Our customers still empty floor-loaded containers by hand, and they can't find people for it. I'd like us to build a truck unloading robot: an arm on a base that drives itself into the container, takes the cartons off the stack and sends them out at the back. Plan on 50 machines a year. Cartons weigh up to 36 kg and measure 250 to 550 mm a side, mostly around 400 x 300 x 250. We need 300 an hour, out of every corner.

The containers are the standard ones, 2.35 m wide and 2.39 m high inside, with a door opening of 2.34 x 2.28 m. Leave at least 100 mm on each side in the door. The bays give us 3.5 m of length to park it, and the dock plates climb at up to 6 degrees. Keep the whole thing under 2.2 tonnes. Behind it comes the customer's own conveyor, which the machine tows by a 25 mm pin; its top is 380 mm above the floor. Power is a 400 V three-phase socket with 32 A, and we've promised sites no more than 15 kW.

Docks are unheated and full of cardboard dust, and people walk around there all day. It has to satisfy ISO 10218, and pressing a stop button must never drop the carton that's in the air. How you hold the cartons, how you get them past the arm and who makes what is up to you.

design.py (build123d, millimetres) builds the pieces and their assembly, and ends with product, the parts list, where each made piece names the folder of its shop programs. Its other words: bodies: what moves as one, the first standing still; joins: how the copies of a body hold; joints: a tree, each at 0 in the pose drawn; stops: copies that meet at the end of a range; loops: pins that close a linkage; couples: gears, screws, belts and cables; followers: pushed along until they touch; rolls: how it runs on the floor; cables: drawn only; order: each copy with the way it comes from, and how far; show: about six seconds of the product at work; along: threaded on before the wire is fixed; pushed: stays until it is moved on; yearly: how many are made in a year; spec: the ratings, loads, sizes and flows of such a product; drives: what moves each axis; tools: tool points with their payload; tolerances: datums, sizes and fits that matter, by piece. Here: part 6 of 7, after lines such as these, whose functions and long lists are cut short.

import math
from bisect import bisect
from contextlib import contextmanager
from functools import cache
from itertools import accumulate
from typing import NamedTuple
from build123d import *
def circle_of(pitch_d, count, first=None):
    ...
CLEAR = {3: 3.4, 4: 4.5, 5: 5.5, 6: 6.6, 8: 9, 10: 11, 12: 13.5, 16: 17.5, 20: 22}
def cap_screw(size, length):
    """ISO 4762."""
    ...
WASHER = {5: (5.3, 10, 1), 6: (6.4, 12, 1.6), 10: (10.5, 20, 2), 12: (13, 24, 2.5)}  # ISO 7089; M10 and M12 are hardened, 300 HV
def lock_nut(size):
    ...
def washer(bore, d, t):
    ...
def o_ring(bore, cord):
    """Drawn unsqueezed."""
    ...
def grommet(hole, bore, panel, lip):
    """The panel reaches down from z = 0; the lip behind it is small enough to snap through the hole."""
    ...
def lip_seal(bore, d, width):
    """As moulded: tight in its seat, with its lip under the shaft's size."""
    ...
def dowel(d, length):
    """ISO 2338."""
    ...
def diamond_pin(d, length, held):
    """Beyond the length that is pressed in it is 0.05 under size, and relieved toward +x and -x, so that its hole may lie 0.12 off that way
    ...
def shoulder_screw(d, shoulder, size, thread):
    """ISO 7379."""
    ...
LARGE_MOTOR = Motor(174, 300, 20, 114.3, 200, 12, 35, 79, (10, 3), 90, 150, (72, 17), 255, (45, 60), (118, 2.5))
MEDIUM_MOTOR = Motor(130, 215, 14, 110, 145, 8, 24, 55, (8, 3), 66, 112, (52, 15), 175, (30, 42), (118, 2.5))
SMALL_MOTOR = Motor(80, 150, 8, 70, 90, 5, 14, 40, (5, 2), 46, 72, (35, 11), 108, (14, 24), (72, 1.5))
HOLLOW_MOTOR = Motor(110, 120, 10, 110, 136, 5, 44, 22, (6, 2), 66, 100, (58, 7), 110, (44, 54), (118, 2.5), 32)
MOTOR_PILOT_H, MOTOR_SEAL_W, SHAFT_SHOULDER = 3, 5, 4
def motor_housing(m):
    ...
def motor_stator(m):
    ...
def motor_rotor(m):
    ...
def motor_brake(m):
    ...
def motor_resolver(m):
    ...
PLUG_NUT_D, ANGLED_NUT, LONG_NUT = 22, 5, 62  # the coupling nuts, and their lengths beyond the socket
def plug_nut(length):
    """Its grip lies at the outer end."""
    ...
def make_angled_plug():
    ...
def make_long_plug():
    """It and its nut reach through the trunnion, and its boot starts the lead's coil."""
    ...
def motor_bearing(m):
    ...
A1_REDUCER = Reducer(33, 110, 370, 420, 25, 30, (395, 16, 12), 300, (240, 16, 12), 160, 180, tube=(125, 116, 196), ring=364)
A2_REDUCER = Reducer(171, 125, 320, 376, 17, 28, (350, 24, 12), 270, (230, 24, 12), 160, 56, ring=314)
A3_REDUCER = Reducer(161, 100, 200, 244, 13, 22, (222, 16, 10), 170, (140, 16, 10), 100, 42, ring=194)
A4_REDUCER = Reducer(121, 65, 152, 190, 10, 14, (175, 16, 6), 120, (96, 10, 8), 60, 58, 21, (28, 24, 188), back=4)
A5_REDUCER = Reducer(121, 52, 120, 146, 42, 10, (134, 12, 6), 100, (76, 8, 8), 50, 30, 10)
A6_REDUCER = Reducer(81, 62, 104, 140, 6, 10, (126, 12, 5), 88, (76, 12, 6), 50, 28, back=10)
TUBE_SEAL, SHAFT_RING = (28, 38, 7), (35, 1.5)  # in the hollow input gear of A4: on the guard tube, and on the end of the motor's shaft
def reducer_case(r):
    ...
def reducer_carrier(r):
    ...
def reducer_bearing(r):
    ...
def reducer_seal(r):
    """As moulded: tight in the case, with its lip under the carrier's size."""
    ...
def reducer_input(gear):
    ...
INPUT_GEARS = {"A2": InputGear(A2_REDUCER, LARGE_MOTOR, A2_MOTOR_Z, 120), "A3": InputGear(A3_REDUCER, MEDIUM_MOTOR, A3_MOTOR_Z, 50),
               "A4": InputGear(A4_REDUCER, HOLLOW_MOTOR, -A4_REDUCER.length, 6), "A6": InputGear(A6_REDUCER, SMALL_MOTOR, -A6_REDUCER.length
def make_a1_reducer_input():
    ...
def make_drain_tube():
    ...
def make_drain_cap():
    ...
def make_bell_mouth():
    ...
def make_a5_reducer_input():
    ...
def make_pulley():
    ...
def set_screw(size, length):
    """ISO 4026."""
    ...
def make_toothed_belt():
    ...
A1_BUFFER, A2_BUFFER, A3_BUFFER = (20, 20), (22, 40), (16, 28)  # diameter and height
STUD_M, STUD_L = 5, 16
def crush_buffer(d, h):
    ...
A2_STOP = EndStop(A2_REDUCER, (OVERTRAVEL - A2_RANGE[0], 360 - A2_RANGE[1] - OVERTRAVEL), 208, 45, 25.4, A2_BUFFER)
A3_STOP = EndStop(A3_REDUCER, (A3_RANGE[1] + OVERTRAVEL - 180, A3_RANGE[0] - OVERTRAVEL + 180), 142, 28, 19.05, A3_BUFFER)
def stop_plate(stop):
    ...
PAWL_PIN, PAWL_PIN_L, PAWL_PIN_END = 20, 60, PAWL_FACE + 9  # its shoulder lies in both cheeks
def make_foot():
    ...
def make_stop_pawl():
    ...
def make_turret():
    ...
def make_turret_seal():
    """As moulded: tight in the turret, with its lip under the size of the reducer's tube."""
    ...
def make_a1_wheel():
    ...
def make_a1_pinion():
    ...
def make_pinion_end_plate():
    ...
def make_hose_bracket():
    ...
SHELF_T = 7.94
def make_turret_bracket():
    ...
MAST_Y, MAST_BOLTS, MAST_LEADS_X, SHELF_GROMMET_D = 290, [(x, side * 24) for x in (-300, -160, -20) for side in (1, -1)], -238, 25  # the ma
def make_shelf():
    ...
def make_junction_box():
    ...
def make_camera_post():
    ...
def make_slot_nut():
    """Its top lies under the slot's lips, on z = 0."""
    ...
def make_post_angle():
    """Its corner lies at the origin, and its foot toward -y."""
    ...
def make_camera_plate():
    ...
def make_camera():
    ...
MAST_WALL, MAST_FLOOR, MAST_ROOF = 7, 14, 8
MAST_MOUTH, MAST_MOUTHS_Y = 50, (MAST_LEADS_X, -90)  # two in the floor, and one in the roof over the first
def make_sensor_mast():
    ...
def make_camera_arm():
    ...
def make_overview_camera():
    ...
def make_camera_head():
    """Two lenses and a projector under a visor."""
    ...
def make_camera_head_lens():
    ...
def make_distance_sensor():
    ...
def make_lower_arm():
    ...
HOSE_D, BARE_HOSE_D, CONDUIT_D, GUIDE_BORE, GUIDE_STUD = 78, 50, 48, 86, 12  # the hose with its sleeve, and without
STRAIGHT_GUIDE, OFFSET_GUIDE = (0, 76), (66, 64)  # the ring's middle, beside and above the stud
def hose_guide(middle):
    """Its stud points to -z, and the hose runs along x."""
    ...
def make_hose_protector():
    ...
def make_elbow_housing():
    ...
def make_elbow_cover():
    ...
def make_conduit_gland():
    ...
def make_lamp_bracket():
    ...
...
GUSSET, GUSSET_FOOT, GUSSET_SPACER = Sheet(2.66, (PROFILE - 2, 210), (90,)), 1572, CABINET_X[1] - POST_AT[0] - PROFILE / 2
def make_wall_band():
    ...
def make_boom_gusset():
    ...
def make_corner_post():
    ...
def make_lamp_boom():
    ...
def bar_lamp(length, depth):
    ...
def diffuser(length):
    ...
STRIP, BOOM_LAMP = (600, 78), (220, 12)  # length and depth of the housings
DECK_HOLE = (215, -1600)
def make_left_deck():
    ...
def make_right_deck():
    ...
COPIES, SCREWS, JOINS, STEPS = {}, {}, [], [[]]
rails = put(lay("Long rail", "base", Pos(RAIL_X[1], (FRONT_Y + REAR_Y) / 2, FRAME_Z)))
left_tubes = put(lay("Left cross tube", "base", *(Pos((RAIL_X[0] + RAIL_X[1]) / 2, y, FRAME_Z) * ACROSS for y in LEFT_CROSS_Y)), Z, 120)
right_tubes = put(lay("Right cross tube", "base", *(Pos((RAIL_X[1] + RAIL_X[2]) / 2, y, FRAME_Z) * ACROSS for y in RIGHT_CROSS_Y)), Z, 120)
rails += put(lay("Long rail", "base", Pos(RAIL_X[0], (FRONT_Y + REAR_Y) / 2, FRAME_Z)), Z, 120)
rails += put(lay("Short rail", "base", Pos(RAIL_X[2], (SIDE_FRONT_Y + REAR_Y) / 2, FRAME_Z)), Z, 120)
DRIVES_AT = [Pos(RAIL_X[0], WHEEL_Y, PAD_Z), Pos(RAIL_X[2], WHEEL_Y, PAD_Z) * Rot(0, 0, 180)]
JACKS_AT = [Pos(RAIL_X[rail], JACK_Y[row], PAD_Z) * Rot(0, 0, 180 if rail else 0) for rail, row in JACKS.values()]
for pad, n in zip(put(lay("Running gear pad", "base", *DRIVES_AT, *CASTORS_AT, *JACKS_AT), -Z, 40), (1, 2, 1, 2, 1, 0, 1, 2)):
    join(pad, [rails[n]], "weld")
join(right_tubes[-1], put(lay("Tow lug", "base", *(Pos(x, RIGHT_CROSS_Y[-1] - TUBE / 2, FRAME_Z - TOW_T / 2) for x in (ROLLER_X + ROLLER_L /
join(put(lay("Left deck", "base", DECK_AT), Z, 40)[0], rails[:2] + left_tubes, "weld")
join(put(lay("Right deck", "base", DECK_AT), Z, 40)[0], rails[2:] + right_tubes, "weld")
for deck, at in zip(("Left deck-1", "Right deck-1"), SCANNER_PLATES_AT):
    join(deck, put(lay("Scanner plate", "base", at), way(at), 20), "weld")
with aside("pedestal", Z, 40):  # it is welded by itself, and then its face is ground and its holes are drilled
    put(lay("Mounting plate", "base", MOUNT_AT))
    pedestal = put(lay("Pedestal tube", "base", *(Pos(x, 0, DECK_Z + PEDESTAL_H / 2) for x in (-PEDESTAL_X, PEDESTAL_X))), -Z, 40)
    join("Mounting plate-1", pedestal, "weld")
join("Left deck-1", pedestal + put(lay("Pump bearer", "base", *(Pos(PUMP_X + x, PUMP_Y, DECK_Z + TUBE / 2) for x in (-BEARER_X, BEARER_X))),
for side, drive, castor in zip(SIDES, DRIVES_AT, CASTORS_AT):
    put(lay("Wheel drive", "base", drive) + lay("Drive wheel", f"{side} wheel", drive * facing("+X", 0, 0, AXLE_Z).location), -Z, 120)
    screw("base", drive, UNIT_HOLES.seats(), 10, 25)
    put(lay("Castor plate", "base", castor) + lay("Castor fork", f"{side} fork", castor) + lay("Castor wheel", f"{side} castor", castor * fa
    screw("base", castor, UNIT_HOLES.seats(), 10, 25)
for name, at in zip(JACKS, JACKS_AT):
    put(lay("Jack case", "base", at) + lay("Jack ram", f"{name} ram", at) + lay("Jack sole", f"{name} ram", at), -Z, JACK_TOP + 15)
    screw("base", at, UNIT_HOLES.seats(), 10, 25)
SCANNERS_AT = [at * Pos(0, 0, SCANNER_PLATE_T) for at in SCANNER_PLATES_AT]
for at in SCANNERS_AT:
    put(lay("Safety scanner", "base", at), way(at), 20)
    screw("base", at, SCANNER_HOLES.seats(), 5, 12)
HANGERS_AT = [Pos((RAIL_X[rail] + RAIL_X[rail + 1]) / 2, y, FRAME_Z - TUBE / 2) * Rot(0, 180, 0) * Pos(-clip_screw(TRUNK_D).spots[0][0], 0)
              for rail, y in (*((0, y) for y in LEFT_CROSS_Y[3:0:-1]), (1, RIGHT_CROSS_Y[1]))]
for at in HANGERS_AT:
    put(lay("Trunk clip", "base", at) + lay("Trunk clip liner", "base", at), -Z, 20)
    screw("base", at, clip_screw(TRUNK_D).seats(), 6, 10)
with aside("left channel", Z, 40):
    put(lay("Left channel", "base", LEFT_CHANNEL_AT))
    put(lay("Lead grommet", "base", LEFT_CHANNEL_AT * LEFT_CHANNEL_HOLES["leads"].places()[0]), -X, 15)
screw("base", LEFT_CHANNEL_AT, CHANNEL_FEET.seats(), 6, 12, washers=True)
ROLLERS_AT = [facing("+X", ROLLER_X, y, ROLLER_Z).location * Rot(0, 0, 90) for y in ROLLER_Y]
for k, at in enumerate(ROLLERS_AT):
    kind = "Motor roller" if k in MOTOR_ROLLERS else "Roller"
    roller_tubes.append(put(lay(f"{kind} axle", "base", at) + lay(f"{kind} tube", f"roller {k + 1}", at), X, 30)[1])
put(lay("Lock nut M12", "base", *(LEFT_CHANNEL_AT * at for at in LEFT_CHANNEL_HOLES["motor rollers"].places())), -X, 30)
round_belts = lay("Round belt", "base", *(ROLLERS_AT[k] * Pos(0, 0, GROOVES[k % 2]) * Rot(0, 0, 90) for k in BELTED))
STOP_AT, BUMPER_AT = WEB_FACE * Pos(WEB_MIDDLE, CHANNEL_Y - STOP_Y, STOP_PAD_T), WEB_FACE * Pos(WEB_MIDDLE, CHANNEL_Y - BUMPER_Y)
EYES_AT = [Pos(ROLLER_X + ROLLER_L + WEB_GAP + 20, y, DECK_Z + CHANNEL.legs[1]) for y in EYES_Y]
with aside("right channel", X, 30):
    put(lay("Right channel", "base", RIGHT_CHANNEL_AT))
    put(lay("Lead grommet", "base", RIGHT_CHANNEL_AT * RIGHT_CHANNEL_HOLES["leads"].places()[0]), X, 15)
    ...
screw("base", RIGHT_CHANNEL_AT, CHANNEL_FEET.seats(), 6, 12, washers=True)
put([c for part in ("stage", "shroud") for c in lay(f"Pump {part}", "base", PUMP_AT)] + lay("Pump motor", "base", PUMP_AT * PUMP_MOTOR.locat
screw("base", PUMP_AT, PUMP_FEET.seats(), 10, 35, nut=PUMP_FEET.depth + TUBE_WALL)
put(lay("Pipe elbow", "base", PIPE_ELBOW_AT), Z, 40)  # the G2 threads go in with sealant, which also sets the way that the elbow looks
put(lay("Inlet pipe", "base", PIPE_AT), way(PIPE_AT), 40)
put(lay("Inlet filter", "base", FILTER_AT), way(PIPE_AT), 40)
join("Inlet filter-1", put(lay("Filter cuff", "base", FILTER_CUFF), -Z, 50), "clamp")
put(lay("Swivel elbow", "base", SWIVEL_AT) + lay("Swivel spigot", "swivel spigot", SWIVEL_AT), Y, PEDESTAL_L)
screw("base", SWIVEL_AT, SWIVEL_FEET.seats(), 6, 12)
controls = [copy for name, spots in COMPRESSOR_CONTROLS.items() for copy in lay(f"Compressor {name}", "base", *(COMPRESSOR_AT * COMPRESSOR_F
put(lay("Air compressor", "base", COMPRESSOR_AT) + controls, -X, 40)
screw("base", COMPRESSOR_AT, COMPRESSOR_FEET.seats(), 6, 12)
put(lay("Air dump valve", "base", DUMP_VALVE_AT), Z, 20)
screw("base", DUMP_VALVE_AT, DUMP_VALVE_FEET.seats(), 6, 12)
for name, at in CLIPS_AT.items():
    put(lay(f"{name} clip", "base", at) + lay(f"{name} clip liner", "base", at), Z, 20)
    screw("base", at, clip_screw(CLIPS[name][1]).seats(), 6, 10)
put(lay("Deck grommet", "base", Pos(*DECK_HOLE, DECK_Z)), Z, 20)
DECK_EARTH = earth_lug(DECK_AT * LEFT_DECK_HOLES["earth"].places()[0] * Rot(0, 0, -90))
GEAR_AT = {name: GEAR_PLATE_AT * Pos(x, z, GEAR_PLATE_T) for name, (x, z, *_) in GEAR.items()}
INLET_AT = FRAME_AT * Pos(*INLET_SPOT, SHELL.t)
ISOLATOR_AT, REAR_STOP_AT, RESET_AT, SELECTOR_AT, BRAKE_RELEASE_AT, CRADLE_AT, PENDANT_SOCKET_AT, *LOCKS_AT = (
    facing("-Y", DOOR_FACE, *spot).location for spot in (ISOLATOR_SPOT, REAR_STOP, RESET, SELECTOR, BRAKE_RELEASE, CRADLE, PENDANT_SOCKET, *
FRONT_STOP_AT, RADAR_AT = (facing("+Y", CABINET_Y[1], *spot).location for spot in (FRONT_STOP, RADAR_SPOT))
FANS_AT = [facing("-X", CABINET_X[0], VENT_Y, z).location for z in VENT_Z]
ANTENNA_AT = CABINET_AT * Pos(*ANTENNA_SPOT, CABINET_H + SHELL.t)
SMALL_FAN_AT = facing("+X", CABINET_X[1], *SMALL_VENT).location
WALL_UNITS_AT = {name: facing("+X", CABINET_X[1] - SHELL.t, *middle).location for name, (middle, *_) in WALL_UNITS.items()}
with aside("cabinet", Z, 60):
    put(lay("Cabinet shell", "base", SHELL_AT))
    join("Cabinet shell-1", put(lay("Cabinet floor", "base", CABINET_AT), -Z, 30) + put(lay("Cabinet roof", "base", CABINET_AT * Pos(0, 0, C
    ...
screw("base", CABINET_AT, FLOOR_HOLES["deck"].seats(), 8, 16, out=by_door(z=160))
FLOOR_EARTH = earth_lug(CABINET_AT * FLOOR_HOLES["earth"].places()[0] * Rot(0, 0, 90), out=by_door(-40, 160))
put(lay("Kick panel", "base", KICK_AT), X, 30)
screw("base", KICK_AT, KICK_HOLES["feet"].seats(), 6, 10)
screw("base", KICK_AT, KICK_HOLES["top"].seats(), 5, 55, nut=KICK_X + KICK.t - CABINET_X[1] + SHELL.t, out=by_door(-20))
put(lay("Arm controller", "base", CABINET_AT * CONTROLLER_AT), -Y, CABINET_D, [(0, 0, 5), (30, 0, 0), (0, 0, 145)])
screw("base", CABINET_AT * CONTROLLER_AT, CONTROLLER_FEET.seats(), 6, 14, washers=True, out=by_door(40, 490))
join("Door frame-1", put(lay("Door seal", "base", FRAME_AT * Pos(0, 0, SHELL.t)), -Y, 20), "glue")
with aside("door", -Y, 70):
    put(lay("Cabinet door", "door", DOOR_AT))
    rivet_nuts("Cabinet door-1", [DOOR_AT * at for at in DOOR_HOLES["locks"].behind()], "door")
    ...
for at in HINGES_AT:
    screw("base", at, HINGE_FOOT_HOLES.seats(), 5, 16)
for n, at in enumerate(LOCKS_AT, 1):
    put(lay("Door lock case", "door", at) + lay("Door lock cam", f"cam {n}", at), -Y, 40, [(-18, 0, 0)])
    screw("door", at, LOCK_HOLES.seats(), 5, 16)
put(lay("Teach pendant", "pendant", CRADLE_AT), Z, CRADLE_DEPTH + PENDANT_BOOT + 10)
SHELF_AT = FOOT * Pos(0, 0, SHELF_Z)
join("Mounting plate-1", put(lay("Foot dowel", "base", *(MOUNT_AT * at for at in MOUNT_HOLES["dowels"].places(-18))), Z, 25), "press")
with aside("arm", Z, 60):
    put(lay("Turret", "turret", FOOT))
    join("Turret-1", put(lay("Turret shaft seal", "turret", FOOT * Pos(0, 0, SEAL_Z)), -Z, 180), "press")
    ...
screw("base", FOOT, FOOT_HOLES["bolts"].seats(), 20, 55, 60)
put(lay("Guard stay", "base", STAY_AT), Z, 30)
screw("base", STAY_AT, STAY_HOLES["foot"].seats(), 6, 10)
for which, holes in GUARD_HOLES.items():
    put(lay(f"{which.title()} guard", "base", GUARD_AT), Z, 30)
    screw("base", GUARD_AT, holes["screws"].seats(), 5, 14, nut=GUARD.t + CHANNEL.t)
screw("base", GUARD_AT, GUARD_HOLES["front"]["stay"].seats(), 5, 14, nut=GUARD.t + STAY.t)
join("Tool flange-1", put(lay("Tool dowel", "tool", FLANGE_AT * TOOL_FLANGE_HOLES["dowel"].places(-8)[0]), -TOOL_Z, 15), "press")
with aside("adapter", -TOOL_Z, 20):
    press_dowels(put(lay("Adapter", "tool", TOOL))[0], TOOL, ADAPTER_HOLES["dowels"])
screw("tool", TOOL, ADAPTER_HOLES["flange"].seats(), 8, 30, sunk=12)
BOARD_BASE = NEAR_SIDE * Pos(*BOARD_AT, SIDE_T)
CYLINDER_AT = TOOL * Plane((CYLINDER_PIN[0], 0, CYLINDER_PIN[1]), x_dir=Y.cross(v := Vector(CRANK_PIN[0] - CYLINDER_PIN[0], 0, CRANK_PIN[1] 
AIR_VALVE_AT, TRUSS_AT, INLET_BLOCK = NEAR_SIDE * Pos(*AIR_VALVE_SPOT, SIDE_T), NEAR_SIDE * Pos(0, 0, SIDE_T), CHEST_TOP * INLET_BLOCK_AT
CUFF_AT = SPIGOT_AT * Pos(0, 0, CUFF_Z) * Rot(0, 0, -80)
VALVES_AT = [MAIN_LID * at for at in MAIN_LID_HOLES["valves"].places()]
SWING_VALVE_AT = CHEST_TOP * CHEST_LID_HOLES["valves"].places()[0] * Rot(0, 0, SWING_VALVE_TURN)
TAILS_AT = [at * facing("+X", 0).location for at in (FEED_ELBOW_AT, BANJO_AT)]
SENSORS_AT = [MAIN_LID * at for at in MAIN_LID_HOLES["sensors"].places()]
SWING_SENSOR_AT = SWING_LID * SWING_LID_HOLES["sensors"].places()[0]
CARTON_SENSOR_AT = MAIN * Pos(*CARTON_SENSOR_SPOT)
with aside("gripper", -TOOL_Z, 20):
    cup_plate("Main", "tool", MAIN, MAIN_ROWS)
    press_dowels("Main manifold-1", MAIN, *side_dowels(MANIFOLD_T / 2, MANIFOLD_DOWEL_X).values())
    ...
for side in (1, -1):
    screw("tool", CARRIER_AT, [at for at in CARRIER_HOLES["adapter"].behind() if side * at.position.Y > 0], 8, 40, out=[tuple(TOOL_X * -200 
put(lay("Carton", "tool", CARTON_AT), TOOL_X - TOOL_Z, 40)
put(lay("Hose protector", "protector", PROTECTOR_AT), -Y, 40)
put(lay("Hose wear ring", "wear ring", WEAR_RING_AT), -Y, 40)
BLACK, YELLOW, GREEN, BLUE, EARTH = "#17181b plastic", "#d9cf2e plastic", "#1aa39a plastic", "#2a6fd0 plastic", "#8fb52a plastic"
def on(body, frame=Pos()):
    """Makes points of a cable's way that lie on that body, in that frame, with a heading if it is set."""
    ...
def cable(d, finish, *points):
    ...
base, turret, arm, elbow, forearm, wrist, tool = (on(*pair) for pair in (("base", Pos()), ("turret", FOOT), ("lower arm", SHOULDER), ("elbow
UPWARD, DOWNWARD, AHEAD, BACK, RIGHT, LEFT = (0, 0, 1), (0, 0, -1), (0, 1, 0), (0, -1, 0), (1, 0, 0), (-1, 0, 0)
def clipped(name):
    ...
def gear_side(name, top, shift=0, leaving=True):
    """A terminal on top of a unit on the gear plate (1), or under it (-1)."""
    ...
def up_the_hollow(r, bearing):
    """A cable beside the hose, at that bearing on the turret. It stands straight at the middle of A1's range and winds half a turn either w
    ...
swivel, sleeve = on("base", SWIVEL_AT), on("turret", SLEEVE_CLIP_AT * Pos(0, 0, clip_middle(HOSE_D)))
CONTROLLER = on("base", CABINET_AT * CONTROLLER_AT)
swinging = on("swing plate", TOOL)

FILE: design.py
cable(SWING_HOSE_D, BLACK, on("tool", TAILS_AT[0])(0, 0, TAIL_END, UPWARD), tool(119, -172, -62), swinging(64, -172, -265), on("banjo", TAILS_AT[1])(0, 0, TAIL_END, DOWNWARD))
comb = on("tool", BOARD_BASE * Pos(0, 0, COMB_Z))


def valve_terminal(k):
    y = VALVE_COMB[1][k][0]
    return comb(BOARD_L / 2 - 1, y, 0, RIGHT), comb(BOX_X + 5, y, 0, RIGHT)


def top_terminal(x):
    return comb(x, BOARD_W / 2 - 1, 0, AHEAD), comb(x, BOX_Y + 5, 0, AHEAD)


VALVE_WAYS = [[(318, -132, -80), (296, -106, -64), (222, -108, -72)], [(324, -136, -94), (302, -107, -78), (272, -108, -82)], [(316, -158, -106), (331, -140, -84), (328, -114, -88)], [(335, -166, -116), (380, -146, -84), (390, -114, -82)]]
for k, (valve, points) in enumerate(zip(VALVES_AT, VALVE_WAYS)):
    cable(5, YELLOW, *valve_terminal(k), *(tool(*p) for p in points), on("tool", valve)(0, -33, 48, DOWNWARD))
cable(5, YELLOW, *valve_terminal(4), tool(345, -172, -112), tool(398, -158, -50), tool(402, -142, 50), tool(400, -112, 96), on("tool", SWING_VALVE_AT)(0, -33, 48, DOWNWARD))
cable(5, YELLOW, *valve_terminal(5), tool(325, -172, -130), tool(375, -196, -140), on("tool", AIR_VALVE_AT)(51, 0, 34, DOWNWARD))
cable(5, YELLOW, *top_terminal(SENSOR_X[0]), tool(196, -166, -34), tool(165, -180, -70), tool(146, -172, -170), swinging(118, -146, -235), swinging(100, -134, -300), swinging(40, -130, -325), swinging(18, -50, -350),
      swinging(4, 50, -385), on("swing plate", SWING_SENSOR_AT)(0, 0, 50, DOWNWARD))
for k, (x, sensor) in enumerate(zip(SENSOR_X[1:], SENSORS_AT)):
    across = MAIN_X + zones(MAIN_ROWS)[k]
    cable(5, YELLOW, *top_terminal(x), tool(BOARD_AT[0] + x + 20, -172 + 6 * k, -34), tool(335, -172 + 6 * k, -34), tool(374 - 6 * k, -127, -52 + 6 * k), tool(360, -70, -44 + 6 * k), tool((across + 360) / 2, 10, -40 + 5 * k),
          tool(across, SENSOR_Y - 6, -62), on("tool", sensor)(0, 0, 50, DOWNWARD))
switches = [on("cylinder", CYLINDER_AT)(BARREL_W / 2 + 3, SWITCH_Y, z + side * SWITCH_L / 2, (0, 0, -side)) for z, side in zip(SWITCHES_Z, (1, -1))]
SWITCH_WAYS = [[tool(308, -127, -96), tool(294, -88, -92), on("tool", CARTON_SENSOR_AT)(0, 0, SENSOR_BARREL[1] + 6, DOWNWARD)], [tool(312, -127, -46), tool(294, -70, -44), tool(298, -30, -50), switches[0]], [tool(308, -127, -38), tool(288, -70, -38), switches[1]]]
for k, (x, points) in enumerate(zip(SWITCH_X, SWITCH_WAYS)):
    cable(4, BLACK, comb(x, 1 - BOARD_W / 2, 0, BACK), comb(x, -BOX_Y - 5, 0, BACK), tool(BOARD_AT[0] + x + 22, -160, -204 + 6 * k), tool(296, -182, -175 + 4 * k), tool(318, -182 - 2 * k, -115 + 25 * k), *points)
cuff, air = on("tool", CUFF_AT), on("tool", AIR_VALVE_AT)
cable(7, BLACK, *top_terminal(SUPPLY_X), tool(212, -156, -24), tool(280, -152, -16), tool(352, -150, 18), tool(372, -122, 92), cuff(62, 0, 20, LEFT))
cable(8, YELLOW, cuff(62, 0, 9, RIGHT), tool(386, -126, 86), tool(384, -165, -10), tool(366, -200, -100), air(0, 10, 34, DOWNWARD))
for k, (x, z) in enumerate(zip((7, -7), PORTS_Z)):
    cable(6, YELLOW, air(x, -10, 34, UPWARD), tool(385, -200 - 8 * k, -160), tool(412, -176, -100 + 10 * k), tool(407, -127, -62 + 12 * k, AHEAD), tool(411, -20, -48 + 12 * k), *[tool(290, PORT_Y - 8, -44)] * k, on("cylinder", CYLINDER_AT)(16, PORT_Y, z, LEFT))

# in the cabinet and on the base
inlet, isolator, door = on("base", INLET_AT), on("door", ISOLATOR_AT), on("door")
cable(16, BLACK, inlet(0, 0, -30, DOWNWARD), base(205, -2330, 420), base(170, -2370, 560), base(0, -2408, 640), base(-400, -2408, 760), base(-490, -2405, 1000, UPWARD), base(-490, -2400, 1180), door(-400, -2425, 1330), isolator(0, -29, -30, AHEAD))
cable(16, BLACK, isolator(0, 0, -DOOR.t - 50, DOWNWARD), door(-390, -2350, 1430), base(-480, -2330, 1330), base(-480, -2180, 1330), base(-430, -2085, 1480), base(-420, -2085, 1620), base(-405, -2030, 1700), gear_side("Main switch unit", 1, leaving=False))
for k, name in enumerate(("Pump starter", "Power supply", "Wheel drive amplifier")):
    cable(10, BLACK, gear_side("Main switch unit", -1, 25 * k - 40), gear_side(name, 1, -35, False))
cable(16, BLACK, gear_side("Main switch unit", -1, 45), base(-330, -2070, 1250), base(-330, -2090, 950), CONTROLLER(-160, 60, 490, DOWNWARD))
for k, name in enumerate(("Safety controller", "Vision computer")):
    cable(7, BLACK, gear_side("Power supply", 1, 15 * k), gear_side(name, -1, -60, False))
RELAY = "Low-voltage contactor unit"
cable(9, BLACK, gear_side("Power supply", 1, 45), gear_side(RELAY, -1, -30, False))
cable(7, BLACK, gear_side(RELAY, -1, 36), base(-50, -1975, 1272), base(60, -2010, 1300), base(180, -1945, 1250), gear_side("Roller drive card", 1, 30, False))
cable(9, BLACK, gear_side(RELAY, -1, 15), base(-80, -2000, 1275), base(-35, -2005, 1280), gear_side("Wheel drive amplifier", 1, 0, False))
cable(6, YELLOW, gear_side("Safety controller", -1, 10), gear_side(RELAY, 1, -30, False))
cable(7, BLACK, gear_side("Power supply", -1, 5), base(-215, -2010, 900), CONTROLLER(-80, 120, 490, DOWNWARD))
for name, shift, x, z in (("Pump starter", -58, -335, 935), ("Wheel drive amplifier", 35, -105, 915), ("Roller drive card", 20, -20, 885)):
    cable(6, BLACK, gear_side("Power supply", -1, shift), base(x, -1975, z), gear_side(name, -1, 0, False))


def over_hinge(k, at, x=0, behind=0):
    """From a unit on the door, along the door and round its hinge."""
    return on("door", at)(x, 0, -behind, DOWNWARD), door(at.position.X + x - 50, -2422, at.position.Z + 2 * x), door(-400, -2428, 1270 - 15 * k, LEFT), base(-470, -2380, 1200 - 15 * k), base(-490, -2250, 1230 - 15 * k)


for k, unit in enumerate(((REAR_STOP_AT,), (RESET_AT,), (SELECTOR_AT,), (PENDANT_SOCKET_AT, 4, 14))):
    cable(6, YELLOW, *over_hinge(k, *unit), base(-320, -2100, 1330 - 8 * k), gear_side("Safety controller", -1, -110 + 12 * k, False))
for k, unit in enumerate(((PENDANT_SOCKET_AT, -4, 14), (BRAKE_RELEASE_AT,)), 4):
    cable(7, BLACK, *over_hinge(k, *unit), base(-430, -2170, 1050 - 15 * k), CONTROLLER(-310 + 20 * k, 0, 490, DOWNWARD))
# the rest of the pendant's lead hangs in loops like this one
cable(8, BLACK, on("pendant", CRADLE_AT)(0, -PENDANT_BOOT, PENDANT_MIDDLE, BACK), door(-290, -2495, 900), door(-300, -2495, 620), door(-210, -2495, 530), on("door", PENDANT_SOCKET_AT)(*PENDANT_PLUG, AHEAD))
cable(6, YELLOW, on("base", FRONT_STOP_AT)(0, 0, 0, DOWNWARD), base(-478, -1960, 850), base(-470, -2060, 1050), base(-300, -2075, 1340), gear_side("Safety controller", -1, -40, False))
cable(6, YELLOW, on("base", RADAR_AT)(0, 0, 0, DOWNWARD), base(-105, -1920, 1735), gear_side("Safety controller", 1, 50, False))
cable(6, YELLOW, gear_side("Safety controller", -1, 65), base(-30, -1990, 1370), gear_side("Wheel drive amplifier", 1, 30, False))
cable(7, YELLOW, gear_side("Safety controller", 1, -80), base(-300, -1960, 1690), gear_side("Main switch unit", 1, 45, False))
cable(7, YELLOW, gear_side("Safety controller", -1, 30), base(-130, -2085, 1250), base(-150, -2095, 950), CONTROLLER(0, 60, 490, DOWNWARD))
cable(7, GREEN, gear_side("Vision computer", -1, 60), base(150, -2070, 1250), base(90, -2090, 950), CONTROLLER(240, 60, 490, DOWNWARD))
cable(6, GREEN, gear_side("Vision computer", -1, 20), gear_side("Roller drive card", 1, -10, False))
cable(6, GREEN, gear_side("Roller drive card", 1, -40), base(85, -1955, 1290), gear_side("Wheel drive amplifier", 1, 55, False))
cable(6, GREEN, gear_side("Vision computer", -1, -95), base(-30, -2050, 1335), base(-280, -2045, 1310), gear_side("Pump starter", 1, 25, False))


def through_frame(k):
    (x, z), _ = ENTRY[k]
    return [base(x, CABINET_Y[1] - 8, z, AHEAD), base(x, CABINET_Y[1] + ENTRY_T + 4, z, AHEAD)]


def leaving(k, *start):
    """From a unit on the gear plate down the cabinet's front wall and through the gland frame."""
    x = ENTRY[k][0][0]
    return ENTRY[k][1], BLACK, *start, base((start[-1][1].X + x) / 2, -1905 - k, 830), base(x, -1905 - k, 470), *through_frame(k)


def under_deck(n):
    u, v = circle_of(46, 8)[n]
    x, y = DECK_HOLE[0] + u, DECK_HOLE[1] + v
    return [base(x - 25, y - 90, 370), base(x, y, 300, DOWNWARD), base(x, y, 270, DOWNWARD)]


def hung(hangers, u=0, v=0):
    """Through the clips under the cross tubes."""
    return [on("base", at)(u, 0, clip_middle(TRUNK_D) + v, AHEAD) for at in hangers]


def across_conveyor(n):
    """From the gland frame to the inside of the right channel."""
    u, v = circle_of(8.6, 4)[n]
    webs = [base(x, CROSSING_Y + u, CROSSING_Z + v, RIGHT) for x in (ROLLER_X - WEB_GAP - 8, ROLLER_X + ROLLER_L + WEB_GAP + 8)]
    return [base(200, -1740, 345), base(330, -1620 + 7 * n, 320), base(450, -1360, 314), *webs]


cable(TRUNK_D, BLACK, CONTROLLER(299, 40, 50, RIGHT), base(200, -2000, 352), *through_frame(-1), base(135, -1640, 320, AHEAD), clipped("Trunk"), base(25, -390, 375), base(-80, -200, 335), base(-78, -40, 365), *up_the_hollow(40.5, 70),
      turret(-36, 48, 530), on("turret", SHELF_AT)(-48, 54, -72, UPWARD))
cable(*leaving(0, gear_side("Pump starter", -1, 30)), base(130, -1760, 480), base(225, -1680, 650), base(215, -1540, 810), on("base", PUMP_AT * PUMP_MOTOR.location)(58, 130, 105, LEFT))
cable(*leaving(1, gear_side("Pump starter", -1, -30)), base(-160, -1740, 340), base(-470, -1500, 315, AHEAD), base(-470, -1000, 315, AHEAD), base(-300, -900, 336), on("base", COMPRESSOR_AT)(60, -96, 40, AHEAD))
dump = on("base", DUMP_VALVE_AT)
cable(8, BLUE, on("base", COMPRESSOR_AT * COMPRESSOR_FRONT.location)(*COMPRESSOR_OUTLET, 24, UPWARD), base(-235, -880, 750), base(-205, -950, 520), dump(0, 22, 84, DOWNWARD))
cable(8, BLUE, dump(0, -22, 84, UPWARD), base(-175, -1005, 420), base(-150, -930, 370), base(-128, -800, 322, AHEAD), base(-128, -620, 322, AHEAD), base(-110, -330, 310), base(-112, -60, 320), base(-62, 48, 385), *up_the_hollow(33, 35),
      turret(24, -45, 405), turret(6, -135, 405), sleeve(16, 20, 26, BACK))
cable(*leaving(12, gear_side("Safety controller", -1, 50), base(-110, -2085, 1250), base(-80, -2085, 930)), base(-150, -1730, 312), base(-440, -1520, 310), base(-440, -1200, 310), base(-310, -1040, 325), dump(-28, 0, 40, RIGHT))
cable(*leaving(10, gear_side("Vision computer", -1, -20), base(75, -2000, 1250), base(80, -1990, 950)), base(112, -1620, 345), base(108, -1400, 306, AHEAD), base(100, -600, 306, AHEAD), base(80, -60, 306, AHEAD), base(25, 60, 375), *up_the_hollow(47, 38),
      turret(34, -35, 415), turret(10, -135, 418), sleeve(6, 20, 31, BACK))
amplifier = lambda shift: gear_side("Wheel drive amplifier", -1, shift)
to_left, (left_drive, right_drive) = [base(130, -1570, 195), base(-30, -1520, 178)], (on("base", at)(*WHEEL_PLUG, LEFT) for at in DRIVES_AT)
jacks, scanners = [on("base", at)(150, 0, -44, LEFT) for at in JACKS_AT], [on("base", at)(*SCANNER_PLUG, 0, UPWARD) for at in SCANNERS_AT]
cable(*leaving(2, amplifier(30)), *under_deck(3), *to_left, *hung(HANGERS_AT[:2], 7), base(-200, -200, 165), base(-400, -35, 130), left_drive)
cable(*leaving(3, amplifier(50)), *under_deck(0), base(310, -1560, 176), base(660, -1420, 176), *hung(HANGERS_AT[3:]), base(800, -850, 175), base(930, -585, 135), right_drive)
cable(*leaving(4, amplifier(-30)), *under_deck(2), *to_left, *hung(HANGERS_AT[:3], -5, 6), base(-150, 90, 165), base(-310, 168, 136), jacks[0])
cable(*leaving(5, amplifier(-45)), *under_deck(1), *to_left, *hung(HANGERS_AT[:3], -7, -3), base(-30, 80, 165), base(100, 168, 136), jacks[1])
cable(*leaving(13, amplifier(-60)), *under_deck(4), base(110, -1660, 195), base(-280, JACK_Y[1], 145), jacks[2])
cable(*leaving(14, amplifier(65)), *under_deck(7), base(300, -1650, 178), base(420, -1680, 172), base(800, JACK_Y[1], 145), jacks[3])
from_safety = lambda shift: (gear_side("Safety controller", -1, shift), base(shift - 165, -2085, 1250), base(shift - 140, -2085, 930))
cable(*leaving(15, *from_safety(95)), *under_deck(5), *to_left, *hung(HANGERS_AT[:3], 0, -10), base(-200, 170, 182), base(-420, 284, 182), base(-555, 288, 181), scanners[0])
cable(*leaving(16, *from_safety(110)), *under_deck(6), base(270, -1740, 185), base(420, -1950, 182), base(900, -2360, 182), base(1095, -2405, 181), scanners[1])
for n, k in enumerate(MOTOR_ROLLERS):
    y, end = ROLLER_Y[k], on("base", ROLLERS_AT[k])(0, 0, STUB_END, UPWARD)
    cable(*leaving(6 + n, gear_side("Roller drive card", -1, 25 + 12 * n)), base(330, -1660, 325), base(460, -1680 + math.copysign(60, y + 1680), 325), base(470, y - math.copysign(70, y + 1680), 345), end)
INSIDE_RIGHT = ROLLER_X + ROLLER_L + WEB_GAP + 26
cable(*leaving(9, *from_safety(80)), *across_conveyor(0), base(INSIDE_RIGHT + 8, CROSSING_Y + 45, 322), base(INSIDE_RIGHT, -800, 318, AHEAD), base(INSIDE_RIGHT + 12, -360, 340), on("base", STOP_AT)(0, 34, 26, BACK))
for n, at in enumerate(EYES_AT):
    side = math.copysign(1, at.position.Y - CROSSING_Y)
    cable(*leaving(17 + n, gear_side("Roller drive card", -1, -50 + 12 * n)), *across_conveyor(1 + n), base(INSIDE_RIGHT + 6, CROSSING_Y + 45 * side, 324, (0, side, 0)),
          base(INSIDE_RIGHT + 8, at.position.Y - 110 * side, 328, (0, side, 0)), base(INSIDE_RIGHT + 30, at.position.Y - 30 * side, 385), on("base", at)(12, 0, 16, LEFT))
for k, (to, end) in enumerate(((base(278, -1785, 1722), on("base", STRIP_AT)(-285, 11, 35, BACK)), (base(480, -1720, 1735), on("base", LAMP_AT)(-BOOM_LAMP[0] / 2, -8, 8)))):
    x, z = LAMP_HOLE[0] - 3.5 + 7 * k, LAMP_HOLE[1]
    cable(6, BLACK, gear_side("Vision computer", 1, 70 + 20 * k), base(x - 10, -1900, z - 5), base(x, CABINET_Y[1], z, AHEAD), *[base(x + 15, -1735, z + 15)] * k, to, end)
for k, fan in enumerate(FANS_AT):
    cable(5, BLACK, gear_side("Power supply", -1, -45 + 20 * k), base(-300, -2100, 930 + 60 * k), base(-390, VENT_Y + 60, VENT_Z[k] - 90), on("base", fan)(0, 91, -VENT_DEPTH, UPWARD))
cable(5, BLACK, gear_side("Power supply", -1, 50), base(-120, -2030, 880), base(160, -2240, 960), on("base", SMALL_FAN_AT)(-40, -50, -50, UPWARD))
router, sensor = (on("base", at) for at in WALL_UNITS_AT.values())
cable(6, GREEN, gear_side("Vision computer", -1, 95), base(270, -2030, 1340), base(322, -2075, 1280, DOWNWARD), router(0, 80, -20, BACK))
cable(5, BLACK, gear_side("Vision computer", 1, 110), base(275, -2000, 1660), base(318, -2070, 1580, DOWNWARD), sensor(0, 20, -15, BACK))
cable(5, BLACK, router(-35, 80, -20, AHEAD), base(290, -2140, 1400), base(245, -2110, 1620), on("base", ANTENNA_AT)(0, 0, -15, UPWARD))
bar = on("base", GEAR_AT["Earth bar"])
cable(5, EARTH, inlet(15, 0, -30, DOWNWARD), base(275, -2330, 420), base(300, -2160, 800), base(265, -2060, 1280), bar(0, 50, 20, DOWNWARD))
cable(5, EARTH, bar(0, 15, 20, UPWARD), base(272, -2000, 1200), base(272, -2010, 900, DOWNWARD), base(290, -2040, 420), FLOOR_EARTH)
cable(5, EARTH, bar(0, -15, 20, UPWARD), base(200, -2130, 1230), base(-380, -2250, 1150), base(-470, -2385, 1130), door(-395, -2435, 1040), DOOR_EARTH)
cable(5, EARTH, *leaving(11, bar(0, -50, 20, UPWARD), base(250, -1960, 1150))[2:], base(262, -1775, 335), DECK_EARTH)


def copies_of(piece, shape):
    return [place * shape for _, place in COPIES[piece]]


if __name__ == "__main__":
    assembly = Compound(children=[
        *copies_of("Long rail", make_long_rail()),  # Long rail
        *copies_of("Left cross tube", make_left_cross_tube()),  # Left cross tube
        *copies_of("Right cross tube", make_right_cross_tube()),  # Right cross tube
        *copies_of("Short rail", make_short_rail()),  # Short rail
        *copies_of("Running gear pad", make_running_gear_pad()),  # Running gear pad
        *copies_of("Scanner plate", make_scanner_plate()),  # Scanner plate
        *copies_of("Tow lug", make_tow_lug()),  # Tow lug
        *copies_of("Left deck", make_left_deck()),  # Left deck
        *copies_of("Right deck", make_right_deck()),  # Right deck
        *copies_of("Pedestal tube", make_pedestal_tube()),  # Pedestal tube
        *copies_of("Pump bearer", make_pump_bearer()),  # Pump bearer
        *copies_of("Mounting plate", make_mounting_plate()),  # Mounting plate
        *copies_of("Wheel drive", make_wheel_drive()),  # Wheel drive
        *copies_of("Drive wheel", make_drive_wheel()),  # Drive wheel
        *copies_of("Castor plate", make_castor_plate()),  # Castor plate
        *copies_of("Castor fork", make_castor_fork()),  # Castor fork
        *copies_of("Castor wheel", make_castor_wheel()),  # Castor wheel
        *copies_of("Jack case", make_jack_case()),  # Jack case
        *copies_of("Jack ram", make_jack_ram()),  # Jack ram
        *copies_of("Jack sole", make_jack_sole()),  # Jack sole
        *copies_of("Safety scanner", make_safety_scanner()),  # Safety scanner
        *copies_of("Left channel", make_left_channel()),  # Left channel
        *copies_of("Lead grommet", grommet(20, 15, SHELL.t, 2)),  # Lead grommet
        *copies_of("Lock nut M12", lock_nut(12)),  # Lock nut M12
        *copies_of("Washer M6", washer(*WASHER[6])),  # Washer M6
        *copies_of("Washer M10", washer(*WASHER[10])),  # Washer M10
        *copies_of("Washer M12", washer(*WASHER[12])),  # Washer M12
        *copies_of("Roller axle", make_roller_axle()),  # Roller axle
        *copies_of("Roller tube", make_roller_tube()),  # Roller tube
        *copies_of("Motor roller axle", make_roller_motor()),  # Motor roller axle
        *copies_of("Motor roller tube", make_roller_tube()),  # Motor roller tube
        *copies_of("Round belt", make_round_belt()),  # Round belt
        *copies_of("Right channel", make_right_channel()),  # Right channel
        *copies_of("Photo-eye", make_photo_eye()),  # Photo-eye
        *copies_of("Stop box pad", make_stop_box_pad()),  # Stop box pad
        *copies_of("Emergency stop box", make_stop_box()),  # Emergency stop box
        *copies_of("Emergency stop button", make_stop_button()),  # Emergency stop button
        *copies_of("Lock nut M4", lock_nut(4)),  # Lock nut M4
        *copies_of("Corner bumper", make_corner_bumper()),  # Corner bumper
        *copies_of("Bumper sleeve", make_bumper_sleeve()),  # Bumper sleeve
        *copies_of("Washer M5", washer(*WASHER[5])),  # Washer M5
        *copies_of("Lock nut M5", lock_nut(5)),  # Lock nut M5
        *copies_of("Pump stage", make_pump_stage()),  # Pump stage
        *copies_of("Pump shroud", make_pump_shroud()),  # Pump shroud
        *copies_of("Pump motor", make_pump_motor()),  # Pump motor
        *copies_of("Pump lifting eye", make_pump_eye()),  # Pump lifting eye
        *copies_of("Lock nut M10", lock_nut(10)),  # Lock nut M10
        *copies_of("Pipe elbow", make_pipe_elbow()),  # Pipe elbow
        *copies_of("Inlet pipe", make_inlet_pipe()),  # Inlet pipe
        *copies_of("Inlet filter", make_inlet_filter()),  # Inlet filter
        *copies_of("Filter cuff", make_filter_cuff()),  # Filter cuff
        *copies_of("Swivel elbow", make_swivel_elbow()),  # Swivel elbow
        *copies_of("Swivel spigot", make_swivel_spigot()),  # Swivel spigot
        *copies_of("Hose cuff", make_hose_cuff()),  # Hose cuff
        *copies_of("Air compressor", make_air_compressor()),  # Air compressor
        *copies_of("Compressor knob", make_compressor_knob()),  # Compressor knob
        *copies_of("Compressor gauge", make_compressor_gauge()),  # Compressor gauge
        *copies_of("Compressor coupling", make_compressor_coupling()),  # Compressor coupling
        *copies_of("Air dump valve", make_dump_valve()),  # Air dump valve
        *copies_of("Trunk clip", clip_band(TRUNK_D)),  # Trunk clip
        *copies_of("Trunk clip liner", clip_liner(TRUNK_D)),  # Trunk clip liner
        *copies_of("Hose clip", clip_band(BARE_HOSE_D)),  # Hose clip
        *copies_of("Hose clip liner", clip_liner(BARE_HOSE_D)),  # Hose clip liner
        *copies_of("Deck grommet", grommet(90, 80, DECK_T, 3)),  # Deck grommet
        *copies_of("Toothed washer", washer(*TOOTHED_WASHER)),  # Toothed washer
        *copies_of("Earth lug", make_earth_lug()),  # Earth lug
        *copies_of("Cabinet shell", make_cabinet_shell()),  # Cabinet shell
        *copies_of("Cabinet floor", make_cabinet_floor()),  # Cabinet floor
        *copies_of("Cabinet roof", make_cabinet_roof()),  # Cabinet roof
        *copies_of("Door frame", make_door_frame()),  # Door frame
        *copies_of("Rivet nut", make_rivet_nut()),  # Rivet nut
        *copies_of("Corner post", make_corner_post()),  # Corner post
        *copies_of("Slot nut", make_slot_nut()),  # Slot nut
        *copies_of("Light strip", bar_lamp(*STRIP)),  # Light strip
        *copies_of("Light strip diffuser", diffuser(STRIP[0])),  # Light strip diffuser
        *copies_of("Lamp boom", make_lamp_boom()),  # Lamp boom
        *copies_of("Boom lamp", bar_lamp(*BOOM_LAMP)),  # Boom lamp
        *copies_of("Boom lamp diffuser", diffuser(BOOM_LAMP[0])),  # Boom lamp diffuser
        *copies_of("Boom gusset", make_boom_gusset()),  # Boom gusset
        *copies_of("Wall band", make_wall_band()),  # Wall band
        *copies_of("Gusset spacer", washer(CLEAR[6], 20, GUSSET_SPACER)),  # Gusset spacer
        *copies_of("Cable gland frame", make_cable_gland_frame()),  # Cable gland frame
        *copies_of("Supply inlet", make_supply_inlet()),  # Supply inlet
        *copies_of("Isolator body", make_isolator_body()),  # Isolator body
        *copies_of("Isolator plate", make_isolator_plate()),  # Isolator plate
        *copies_of("Isolator knob", make_isolator_knob()),  # Isolator knob
        *copies_of("Plate spacer", make_plate_spacer()),  # Plate spacer
        *copies_of("Gear plate", make_gear_plate()),  # Gear plate
        *copies_of("Main switch unit", gear_unit("Main switch unit")),  # Main switch unit
        *copies_of("Safety controller", gear_unit("Safety controller")),  # Safety controller
        *copies_of("Vision computer", gear_unit("Vision computer")),  # Vision computer
        *copies_of("Pump starter", gear_unit("Pump starter")),  # Pump starter
        *copies_of("Power supply", gear_unit("Power supply")),  # Power supply
        *copies_of("Wheel drive amplifier", gear_unit("Wheel drive amplifier")),  # Wheel drive amplifier
        *copies_of("Roller drive card", gear_unit("Roller drive card")),  # Roller drive card
        *copies_of("Earth bar", gear_unit("Earth bar")),  # Earth bar
        *copies_of("Low-voltage contactor unit", gear_unit("Low-voltage contactor unit")),  # Low-voltage contactor unit
        *copies_of("Filter fan", make_filter_fan()),  # Filter fan
        *copies_of("Roof antenna", make_roof_antenna()),  # Roof antenna
        *copies_of("Small filter fan", make_small_filter_fan()),  # Small filter fan
        *copies_of("Radio router", wall_unit("Radio router")),  # Radio router
        *copies_of("Cabinet temperature sensor", wall_unit("Cabinet temperature sensor")),  # Cabinet temperature sensor
        *copies_of("Kick panel", make_kick_panel()),  # Kick panel
        *copies_of("Arm controller", make_arm_controller()),  # Arm controller
        *copies_of("Door seal", make_door_seal()),  # Door seal
        *copies_of("Cabinet door", make_cabinet_door()),  # Cabinet door
        *copies_of("Door hinge post", make_hinge_post()),  # Door hinge post
        *copies_of("Door hinge strap", make_hinge_strap()),  # Door hinge strap
        *copies_of("Reset button", make_reset_box()),  # Reset button
        *copies_of("Mode selector", make_mode_selector()),  # Mode selector
        *copies_of("Brake release unit", make_brake_release_unit()),  # Brake release unit
        *copies_of("Pendant cradle", make_pendant_cradle()),  # Pendant cradle
        *copies_of("Pendant socket", make_pendant_socket()),  # Pendant socket
        *copies_of("Teach pendant", make_teach_pendant()),  # Teach pendant
        *copies_of("Presence radar", make_presence_radar()),  # Presence radar
        *copies_of("Door lock case", make_lock_case()),  # Door lock case
        *copies_of("Door lock cam", make_lock_cam()),  # Door lock cam
        *copies_of("Lock nut M6", lock_nut(6)),  # Lock nut M6
        *copies_of("Foot dowel", dowel(16, 36)),  # Foot dowel
        *copies_of("Turret", make_turret()),  # Turret
        *copies_of("Turret shaft seal", make_turret_seal()),  # Turret shaft seal
        *copies_of("Oil plug, thread sealant", set_screw(10, 12)),  # Oil plug, thread sealant
        *copies_of("A1 reducer case", reducer_case(A1_REDUCER)),  # A1 reducer case
        *copies_of("A1 reducer bearing", reducer_bearing(A1_REDUCER)),  # A1 reducer bearing
        *copies_of("A1 reducer seal", reducer_seal(A1_REDUCER)),  # A1 reducer seal
        *copies_of("A1 reducer carrier", reducer_carrier(A1_REDUCER)),  # A1 reducer carrier
        *copies_of("A1 reducer input", make_a1_reducer_input()),  # A1 reducer input
        *copies_of("A1 reducer O-ring", o_ring(A1_REDUCER.ring, 3.5)),  # A1 reducer O-ring
        *copies_of("A1 wheel", make_a1_wheel()),  # A1 wheel

        *copies_of("Foot", make_foot()),  # Foot
        *copies_of("Stop pawl", make_stop_pawl()),  # Stop pawl
        *copies_of("Pawl pin", shoulder_screw(PAWL_PIN, PAWL_PIN_L, 16, 22)),  # Pawl pin
        *copies_of("Pawl buffer", crush_buffer(*A1_BUFFER)),  # Pawl buffer
        *copies_of("A2 stop buffer", crush_buffer(*A2_BUFFER)),  # A2 stop buffer
        *copies_of("A3 stop buffer", crush_buffer(*A3_BUFFER)),  # A3 stop buffer
        *copies_of("Buffer stud, thread lock", set_screw(STUD_M, STUD_L)),  # Buffer stud, thread lock
        *copies_of("Large motor housing", motor_housing(LARGE_MOTOR)),  # Large motor housing
        *copies_of("Large motor stator", motor_stator(LARGE_MOTOR)),  # Large motor stator
        *copies_of("Large motor brake", motor_brake(LARGE_MOTOR)),  # Large motor brake
        *copies_of("Large motor resolver", motor_resolver(LARGE_MOTOR)),  # Large motor resolver
        *copies_of("Large motor bearing", motor_bearing(LARGE_MOTOR)),  # Large motor bearing
        *copies_of("Large motor O-ring", o_ring(*LARGE_MOTOR.ring)),  # Large motor O-ring
        *copies_of("Large motor shaft seal", lip_seal(*LARGE_MOTOR.seal, MOTOR_SEAL_W)),  # Large motor shaft seal
        *copies_of("Large motor rotor", motor_rotor(LARGE_MOTOR)),  # Large motor rotor
        *copies_of("A1 pinion", make_a1_pinion()),  # A1 pinion
        *copies_of("Pinion end plate", make_pinion_end_plate()),  # Pinion end plate
        *copies_of("Drain tube", make_drain_tube()),  # Drain tube
        *copies_of("Drain cap", make_drain_cap()),  # Drain cap
        *copies_of("Bell mouth", make_bell_mouth()),  # Bell mouth
        *copies_of("Hose bracket", make_hose_bracket()),  # Hose bracket
        *copies_of("Sleeve clip", clip_band(HOSE_D)),  # Sleeve clip
        *copies_of("Sleeve clip liner", clip_liner(HOSE_D)),  # Sleeve clip liner
        *copies_of("A2 reducer case", reducer_case(A2_REDUCER)),  # A2 reducer case
        *copies_of("A2 reducer bearing", reducer_bearing(A2_REDUCER)),  # A2 reducer bearing
        *copies_of("A2 reducer seal", reducer_seal(A2_REDUCER)),  # A2 reducer seal
        *copies_of("A2 reducer carrier", reducer_carrier(A2_REDUCER)),  # A2 reducer carrier
        *copies_of("A2 reducer input", reducer_input(INPUT_GEARS["A2"])),  # A2 reducer input
        *copies_of("A2 reducer O-ring", o_ring(A2_REDUCER.ring, 3.5)),  # A2 reducer O-ring
        *copies_of("A2 stop plate", stop_plate(A2_STOP)),  # A2 stop plate
        *copies_of("Turret bracket", make_turret_bracket()),  # Turret bracket
        *copies_of("Shelf", make_shelf()),  # Shelf
        *copies_of("Junction box", make_junction_box()),  # Junction box
        *copies_of("Camera post", make_camera_post()),  # Camera post
        *copies_of("Post angle", make_post_angle()),  # Post angle
        *copies_of("Camera plate", make_camera_plate()),  # Camera plate
        *copies_of("Depth camera", make_camera()),  # Depth camera
        *copies_of("Sensor mast", make_sensor_mast()),  # Sensor mast
        *copies_of("Camera arm", make_camera_arm()),  # Camera arm
        *copies_of("Overview camera", make_overview_camera()),  # Overview camera
        *copies_of("Camera head", make_camera_head()),  # Camera head
        *copies_of("Camera head lens", make_camera_head_lens()),  # Camera head lens
        *copies_of("Distance sensor", make_distance_sensor()),  # Distance sensor
        *copies_of("Mast grommet", grommet(MAST_MOUTH, 15, MAST_ROOF, 4)),  # Mast grommet
        *copies_of("Shelf grommet", grommet(SHELF_GROMMET_D, 15, SHELF_T, 3)),  # Shelf grommet
        *copies_of("Lamp bracket", make_lamp_bracket()),  # Lamp bracket
        *copies_of("Lower arm", make_lower_arm()),  # Lower arm
        *copies_of("Hose guide", hose_guide(STRAIGHT_GUIDE)),  # Hose guide
        *copies_of("Elbow housing", make_elbow_housing()),  # Elbow housing
        *copies_of("A3 reducer case", reducer_case(A3_REDUCER)),  # A3 reducer case
        *copies_of("A3 reducer bearing", reducer_bearing(A3_REDUCER)),  # A3 reducer bearing
        *copies_of("A3 reducer seal", reducer_seal(A3_REDUCER)),  # A3 reducer seal
        *copies_of("A3 reducer carrier", reducer_carrier(A3_REDUCER)),  # A3 reducer carrier
        *copies_of("A3 reducer input", reducer_input(INPUT_GEARS["A3"])),  # A3 reducer input
        *copies_of("A3 reducer O-ring", o_ring(A3_REDUCER.ring, 3.5)),  # A3 reducer O-ring
        *copies_of("A3 stop plate", stop_plate(A3_STOP)),  # A3 stop plate
        *copies_of("Medium motor housing", motor_housing(MEDIUM_MOTOR)),  # Medium motor housing
        *copies_of("Medium motor stator", motor_stator(MEDIUM_MOTOR)),  # Medium motor stator
        *copies_of("Medium motor brake", motor_brake(MEDIUM_MOTOR)),  # Medium motor brake
        *copies_of("Medium motor resolver", motor_resolver(MEDIUM_MOTOR)),  # Medium motor resolver
        *copies_of("Medium motor bearing", motor_bearing(MEDIUM_MOTOR)),  # Medium motor bearing
        *copies_of("Medium motor O-ring", o_ring(*MEDIUM_MOTOR.ring)),  # Medium motor O-ring
        *copies_of("Medium motor shaft seal", lip_seal(*MEDIUM_MOTOR.seal, MOTOR_SEAL_W)),  # Medium motor shaft seal
        *copies_of("Medium motor rotor", motor_rotor(MEDIUM_MOTOR)),  # Medium motor rotor
        *copies_of("Conduit gland", make_conduit_gland()),  # Conduit gland
        *copies_of("Elbow lamp", make_elbow_lamp()),  # Elbow lamp
        *copies_of("Elbow lamp lens", make_elbow_lens()),  # Elbow lamp lens
        *copies_of("Forearm", make_forearm()),  # Forearm
        *copies_of("Wrist body", make_wrist_body()),  # Wrist body
        *copies_of("A6 reducer case", reducer_case(A6_REDUCER)),  # A6 reducer case
        *copies_of("A6 reducer bearing", reducer_bearing(A6_REDUCER)),  # A6 reducer bearing
        *copies_of("A6 reducer seal", reducer_seal(A6_REDUCER)),  # A6 reducer seal
        *copies_of("A6 reducer carrier", reducer_carrier(A6_REDUCER)),  # A6 reducer carrier
        *copies_of("A6 reducer input", reducer_input(INPUT_GEARS["A6"])),  # A6 reducer input
        *copies_of("Small motor housing", motor_housing(SMALL_MOTOR)),  # Small motor housing
        *copies_of("Small motor stator", motor_stator(SMALL_MOTOR)),  # Small motor stator
        *copies_of("Small motor brake", motor_brake(SMALL_MOTOR)),  # Small motor brake
        *copies_of("Small motor resolver", motor_resolver(SMALL_MOTOR)),  # Small motor resolver
        *copies_of("Small motor bearing", motor_bearing(SMALL_MOTOR)),  # Small motor bearing
        *copies_of("Small motor O-ring", o_ring(*SMALL_MOTOR.ring)),  # Small motor O-ring
        *copies_of("Small motor shaft seal", lip_seal(*SMALL_MOTOR.seal, MOTOR_SEAL_W)),  # Small motor shaft seal
        *copies_of("Small motor rotor", motor_rotor(SMALL_MOTOR)),  # Small motor rotor
        *copies_of("Gear set screw, thread lock", set_screw(5, 6)),  # Gear set screw, thread lock
        *copies_of("A5 reducer case", reducer_case(A5_REDUCER)),  # A5 reducer case
        *copies_of("A5 reducer bearing", reducer_bearing(A5_REDUCER)),  # A5 reducer bearing
        *copies_of("A5 reducer seal", reducer_seal(A5_REDUCER)),  # A5 reducer seal
        *copies_of("A5 reducer carrier", reducer_carrier(A5_REDUCER)),  # A5 reducer carrier
        *copies_of("A5 reducer input", make_a5_reducer_input()),  # A5 reducer input
        *copies_of("Toothed pulley", make_pulley()),  # Toothed pulley
        *copies_of("Pulley set screw, thread lock", set_screw(5, 10)),  # Pulley set screw, thread lock
        *copies_of("Wrist bearing outer ring", make_wrist_bearing("outer")),  # Wrist bearing outer ring
        *copies_of("Wrist bearing inner ring", make_wrist_bearing("inner")),  # Wrist bearing inner ring
        *copies_of("Trunnion", make_trunnion()),  # Trunnion
        *copies_of("Long motor plug", make_long_plug()),  # Long motor plug
        *copies_of("Coupling nut", plug_nut(ANGLED_NUT)),  # Coupling nut
        *copies_of("Long coupling nut", plug_nut(LONG_NUT)),  # Long coupling nut
        *copies_of("Angled motor plug", make_angled_plug()),  # Angled motor plug
        *copies_of("Motor plate", make_motor_plate()),  # Motor plate
        *copies_of("Toothed belt", make_toothed_belt()),  # Toothed belt
        *copies_of("Belt cover", make_belt_cover()),  # Belt cover
        *copies_of("Wrist cover", make_wrist_cover()),  # Wrist cover
        *copies_of("A4 reducer case", reducer_case(A4_REDUCER)),  # A4 reducer case
        *copies_of("A4 reducer bearing", reducer_bearing(A4_REDUCER)),  # A4 reducer bearing
        *copies_of("A4 reducer seal", reducer_seal(A4_REDUCER)),  # A4 reducer seal
        *copies_of("A4 reducer carrier", reducer_carrier(A4_REDUCER)),  # A4 reducer carrier
        *copies_of("A4 reducer input", reducer_input(INPUT_GEARS["A4"])),  # A4 reducer input
        *copies_of("A4 reducer tube seal", lip_seal(*TUBE_SEAL)),  # A4 reducer tube seal
        *copies_of("A4 reducer shaft O-ring", o_ring(*SHAFT_RING)),  # A4 reducer shaft O-ring
        *copies_of("Grease plug, thread sealant", set_screw(5, 6)),  # Grease plug, thread sealant
        *copies_of("Forearm dowel", dowel(DOWEL_D, DOWEL_L)),  # Forearm dowel
        *copies_of("Forearm diamond pin", diamond_pin(DOWEL_D, DOWEL_L, DOWEL_SET)),  # Forearm diamond pin
        *copies_of("Hollow motor housing", motor_housing(HOLLOW_MOTOR)),  # Hollow motor housing
        *copies_of("Hollow motor stator", motor_stator(HOLLOW_MOTOR)),  # Hollow motor stator
        *copies_of("Hollow motor brake", motor_brake(HOLLOW_MOTOR)),  # Hollow motor brake
        *copies_of("Hollow motor resolver", motor_resolver(HOLLOW_MOTOR)),  # Hollow motor resolver
        *copies_of("Hollow motor bearing", motor_bearing(HOLLOW_MOTOR)),  # Hollow motor bearing
        *copies_of("Hollow motor O-ring", o_ring(*HOLLOW_MOTOR.ring)),  # Hollow motor O-ring
        *copies_of("Hollow motor shaft seal", lip_seal(*HOLLOW_MOTOR.seal, MOTOR_SEAL_W)),  # Hollow motor shaft seal
        *copies_of("Hollow motor rotor", motor_rotor(HOLLOW_MOTOR)),  # Hollow motor rotor
        *copies_of("Offset hose guide", hose_guide(OFFSET_GUIDE)),  # Offset hose guide
        *copies_of("Elbow cover", make_elbow_cover()),  # Elbow cover
        *copies_of("Tool flange", make_tool_flange()),  # Tool flange
        *copies_of("Front guard", make_front_guard()),  # Front guard
        *copies_of("Rear guard", make_rear_guard()),  # Rear guard
        *copies_of("Guard stay", make_guard_stay()),  # Guard stay
        *copies_of("Tool dowel", dowel(8, 16)),  # Tool dowel
        *copies_of("Adapter", make_adapter()),  # Adapter
        *copies_of("Frame dowel", dowel(DOWEL_D, DOWEL_L)),  # Frame dowel
        *copies_of("Carrier plate", make_carrier_plate()),  # Carrier plate
        *copies_of("Main manifold", make_main_manifold()),  # Main manifold
        *copies_of("Suction cup fitting", make_cup_fitting()),  # Suction cup fitting
        *copies_of("Suction cup", make_cup()),  # Suction cup
        *copies_of("Sensing cup fitting", make_sensing_cup_fitting()),  # Sensing cup fitting
        *copies_of("Sensing cup", make_cup()),  # Sensing cup
        *copies_of("Carton sensor", make_carton_sensor()),  # Carton sensor
        *copies_of("Sensor nut", make_sensor_nut()),  # Sensor nut
        *copies_of("Main gasket", make_main_gasket()),  # Main gasket
        *copies_of("Gasket washer", washer(6.4, GASKET_HOLE, GASKET_T)),  # Gasket washer
        *copies_of("Main lid", make_main_lid()),  # Main lid
        *copies_of("Cylinder lug", make_cylinder_lug()),  # Cylinder lug
        *copies_of("Pivot bush", washer(PIVOT_D, *PIVOT_BUSH)),  # Pivot bush
        *copies_of("Cylinder barrel", make_cylinder_barrel()),  # Cylinder barrel
        *copies_of("Piston rod", make_piston_rod()),  # Piston rod
        *copies_of("Cylinder throttle", make_cylinder_throttle()),  # Cylinder throttle
        *copies_of("Cylinder switch", make_cylinder_switch()),  # Cylinder switch
        *copies_of("Rod clevis", make_rod_clevis()),  # Rod clevis
        *copies_of("Clevis pin", shoulder_screw(PIVOT_D, CLEVIS_W, 12, 18)),  # Clevis pin
        *copies_of("Zone valve", make_zone_valve()),  # Zone valve
        *copies_of("Valve O-ring", o_ring(*VALVE_RING)),  # Valve O-ring
        *copies_of("Vacuum sensor", make_vacuum_sensor()),  # Vacuum sensor
        *copies_of("Air valve", make_air_valve()),  # Air valve
        *copies_of("Side plate", make_side_plate()),  # Side plate
        *copies_of("Hinge bush", make_hinge_bush()),  # Hinge bush
        *copies_of("Vacuum chest", make_vacuum_chest()),  # Vacuum chest
        *copies_of("Hose barb", make_hose_barb()),  # Hose barb
        *copies_of("Chest gasket", make_chest_gasket()),  # Chest gasket
        *copies_of("Chest lid", make_chest_lid()),  # Chest lid
        *copies_of("Spigot O-ring", o_ring(*SPIGOT_RING)),  # Spigot O-ring
        *copies_of("Hose spigot", make_hose_spigot()),  # Hose spigot
        *copies_of("Inlet block", make_inlet_block()),  # Inlet block
        *copies_of("Inlet O-ring", o_ring(*INLET_RING)),  # Inlet O-ring
        *copies_of("Clamp post", make_clamp_post()),  # Clamp post
        *copies_of("Hose end clamp", make_hose_end_clamp()),  # Hose end clamp
        *copies_of("Hose wear ring", make_hose_wear_ring()),  # Hose wear ring
        *copies_of("Feed tube", make_feed_tube()),  # Feed tube
        *copies_of("Tube clip", make_tube_clip()),  # Tube clip
        *copies_of("Feed elbow", make_feed_elbow()),  # Feed elbow
        *copies_of("Swing fitting", make_swing_fitting()),  # Swing fitting
        *copies_of("Swing banjo", make_swing_banjo()),  # Swing banjo
        *copies_of("Hose ferrule", make_hose_ferrule()),  # Hose ferrule
        *copies_of("Hose truss", make_hose_truss()),  # Hose truss
        *copies_of("Swing manifold", make_swing_manifold()),  # Swing manifold
        *copies_of("Swing gasket", make_swing_gasket()),  # Swing gasket
        *copies_of("Swing lid", make_swing_lid()),  # Swing lid
        *copies_of("Hinge arm", make_hinge_arm()),  # Hinge arm
        *copies_of("Crank arm", make_crank_arm()),  # Crank arm
        *copies_of("Swing valve", make_swing_valve()),  # Swing valve
        *copies_of("Hinge pin", shoulder_screw(12, 12, 10, 16)),  # Hinge pin
        *copies_of("Board standoff", make_board_standoff()),  # Board standoff
        *copies_of("Valve board", make_valve_board()),  # Valve board
        *copies_of("Board cover", make_board_cover()),  # Board cover
        *copies_of("Valve lead grommet", lead_grommet(*VALVE_COMB)),  # Valve lead grommet
        *copies_of("Supply lead grommet", lead_grommet(*SUPPLY_COMB)),  # Supply lead grommet
        *copies_of("Switch lead grommet", lead_grommet(*SWITCH_COMB)),  # Switch lead grommet
        *copies_of("Carton", make_carton()),  # Carton
        *copies_of("Hose protector", make_hose_protector()),  # Hose protector
        *copies_of("Screw M3x6, nylon patch", cap_screw(3, 6)),  # Screw M3x6, nylon patch
        *copies_of("Screw M4x10, nylon patch", cap_screw(4, 10)),  # Screw M4x10, nylon patch
        *copies_of("Screw M4x12, nylon patch", cap_screw(4, 12)),  # Screw M4x12, nylon patch
        *copies_of("Screw M4x14", cap_screw(4, 14)),  # Screw M4x14
        *copies_of("Screw M4x16", cap_screw(4, 16)),  # Screw M4x16
        *copies_of("Screw M4x30", cap_screw(4, 30)),  # Screw M4x30
        *copies_of("Screw M4x30, nylon patch", cap_screw(4, 30)),  # Screw M4x30, nylon patch
        *copies_of("Screw M5x12, thread lock", cap_screw(5, 12)),  # Screw M5x12, thread lock
        *copies_of("Screw M5x14", cap_screw(5, 14)),  # Screw M5x14
        *copies_of("Screw M5x14, thread lock", cap_screw(5, 14)),  # Screw M5x14, thread lock
        *copies_of("Screw M5x16", cap_screw(5, 16)),  # Screw M5x16
        *copies_of("Screw M5x16, thread lock", cap_screw(5, 16)),  # Screw M5x16, thread lock
        *copies_of("Screw M5x20", cap_screw(5, 20)),  # Screw M5x20
        *copies_of("Screw M5x20, thread lock", cap_screw(5, 20)),  # Screw M5x20, thread lock
        *copies_of("Screw M5x30, thread lock", cap_screw(5, 30)),  # Screw M5x30, thread lock
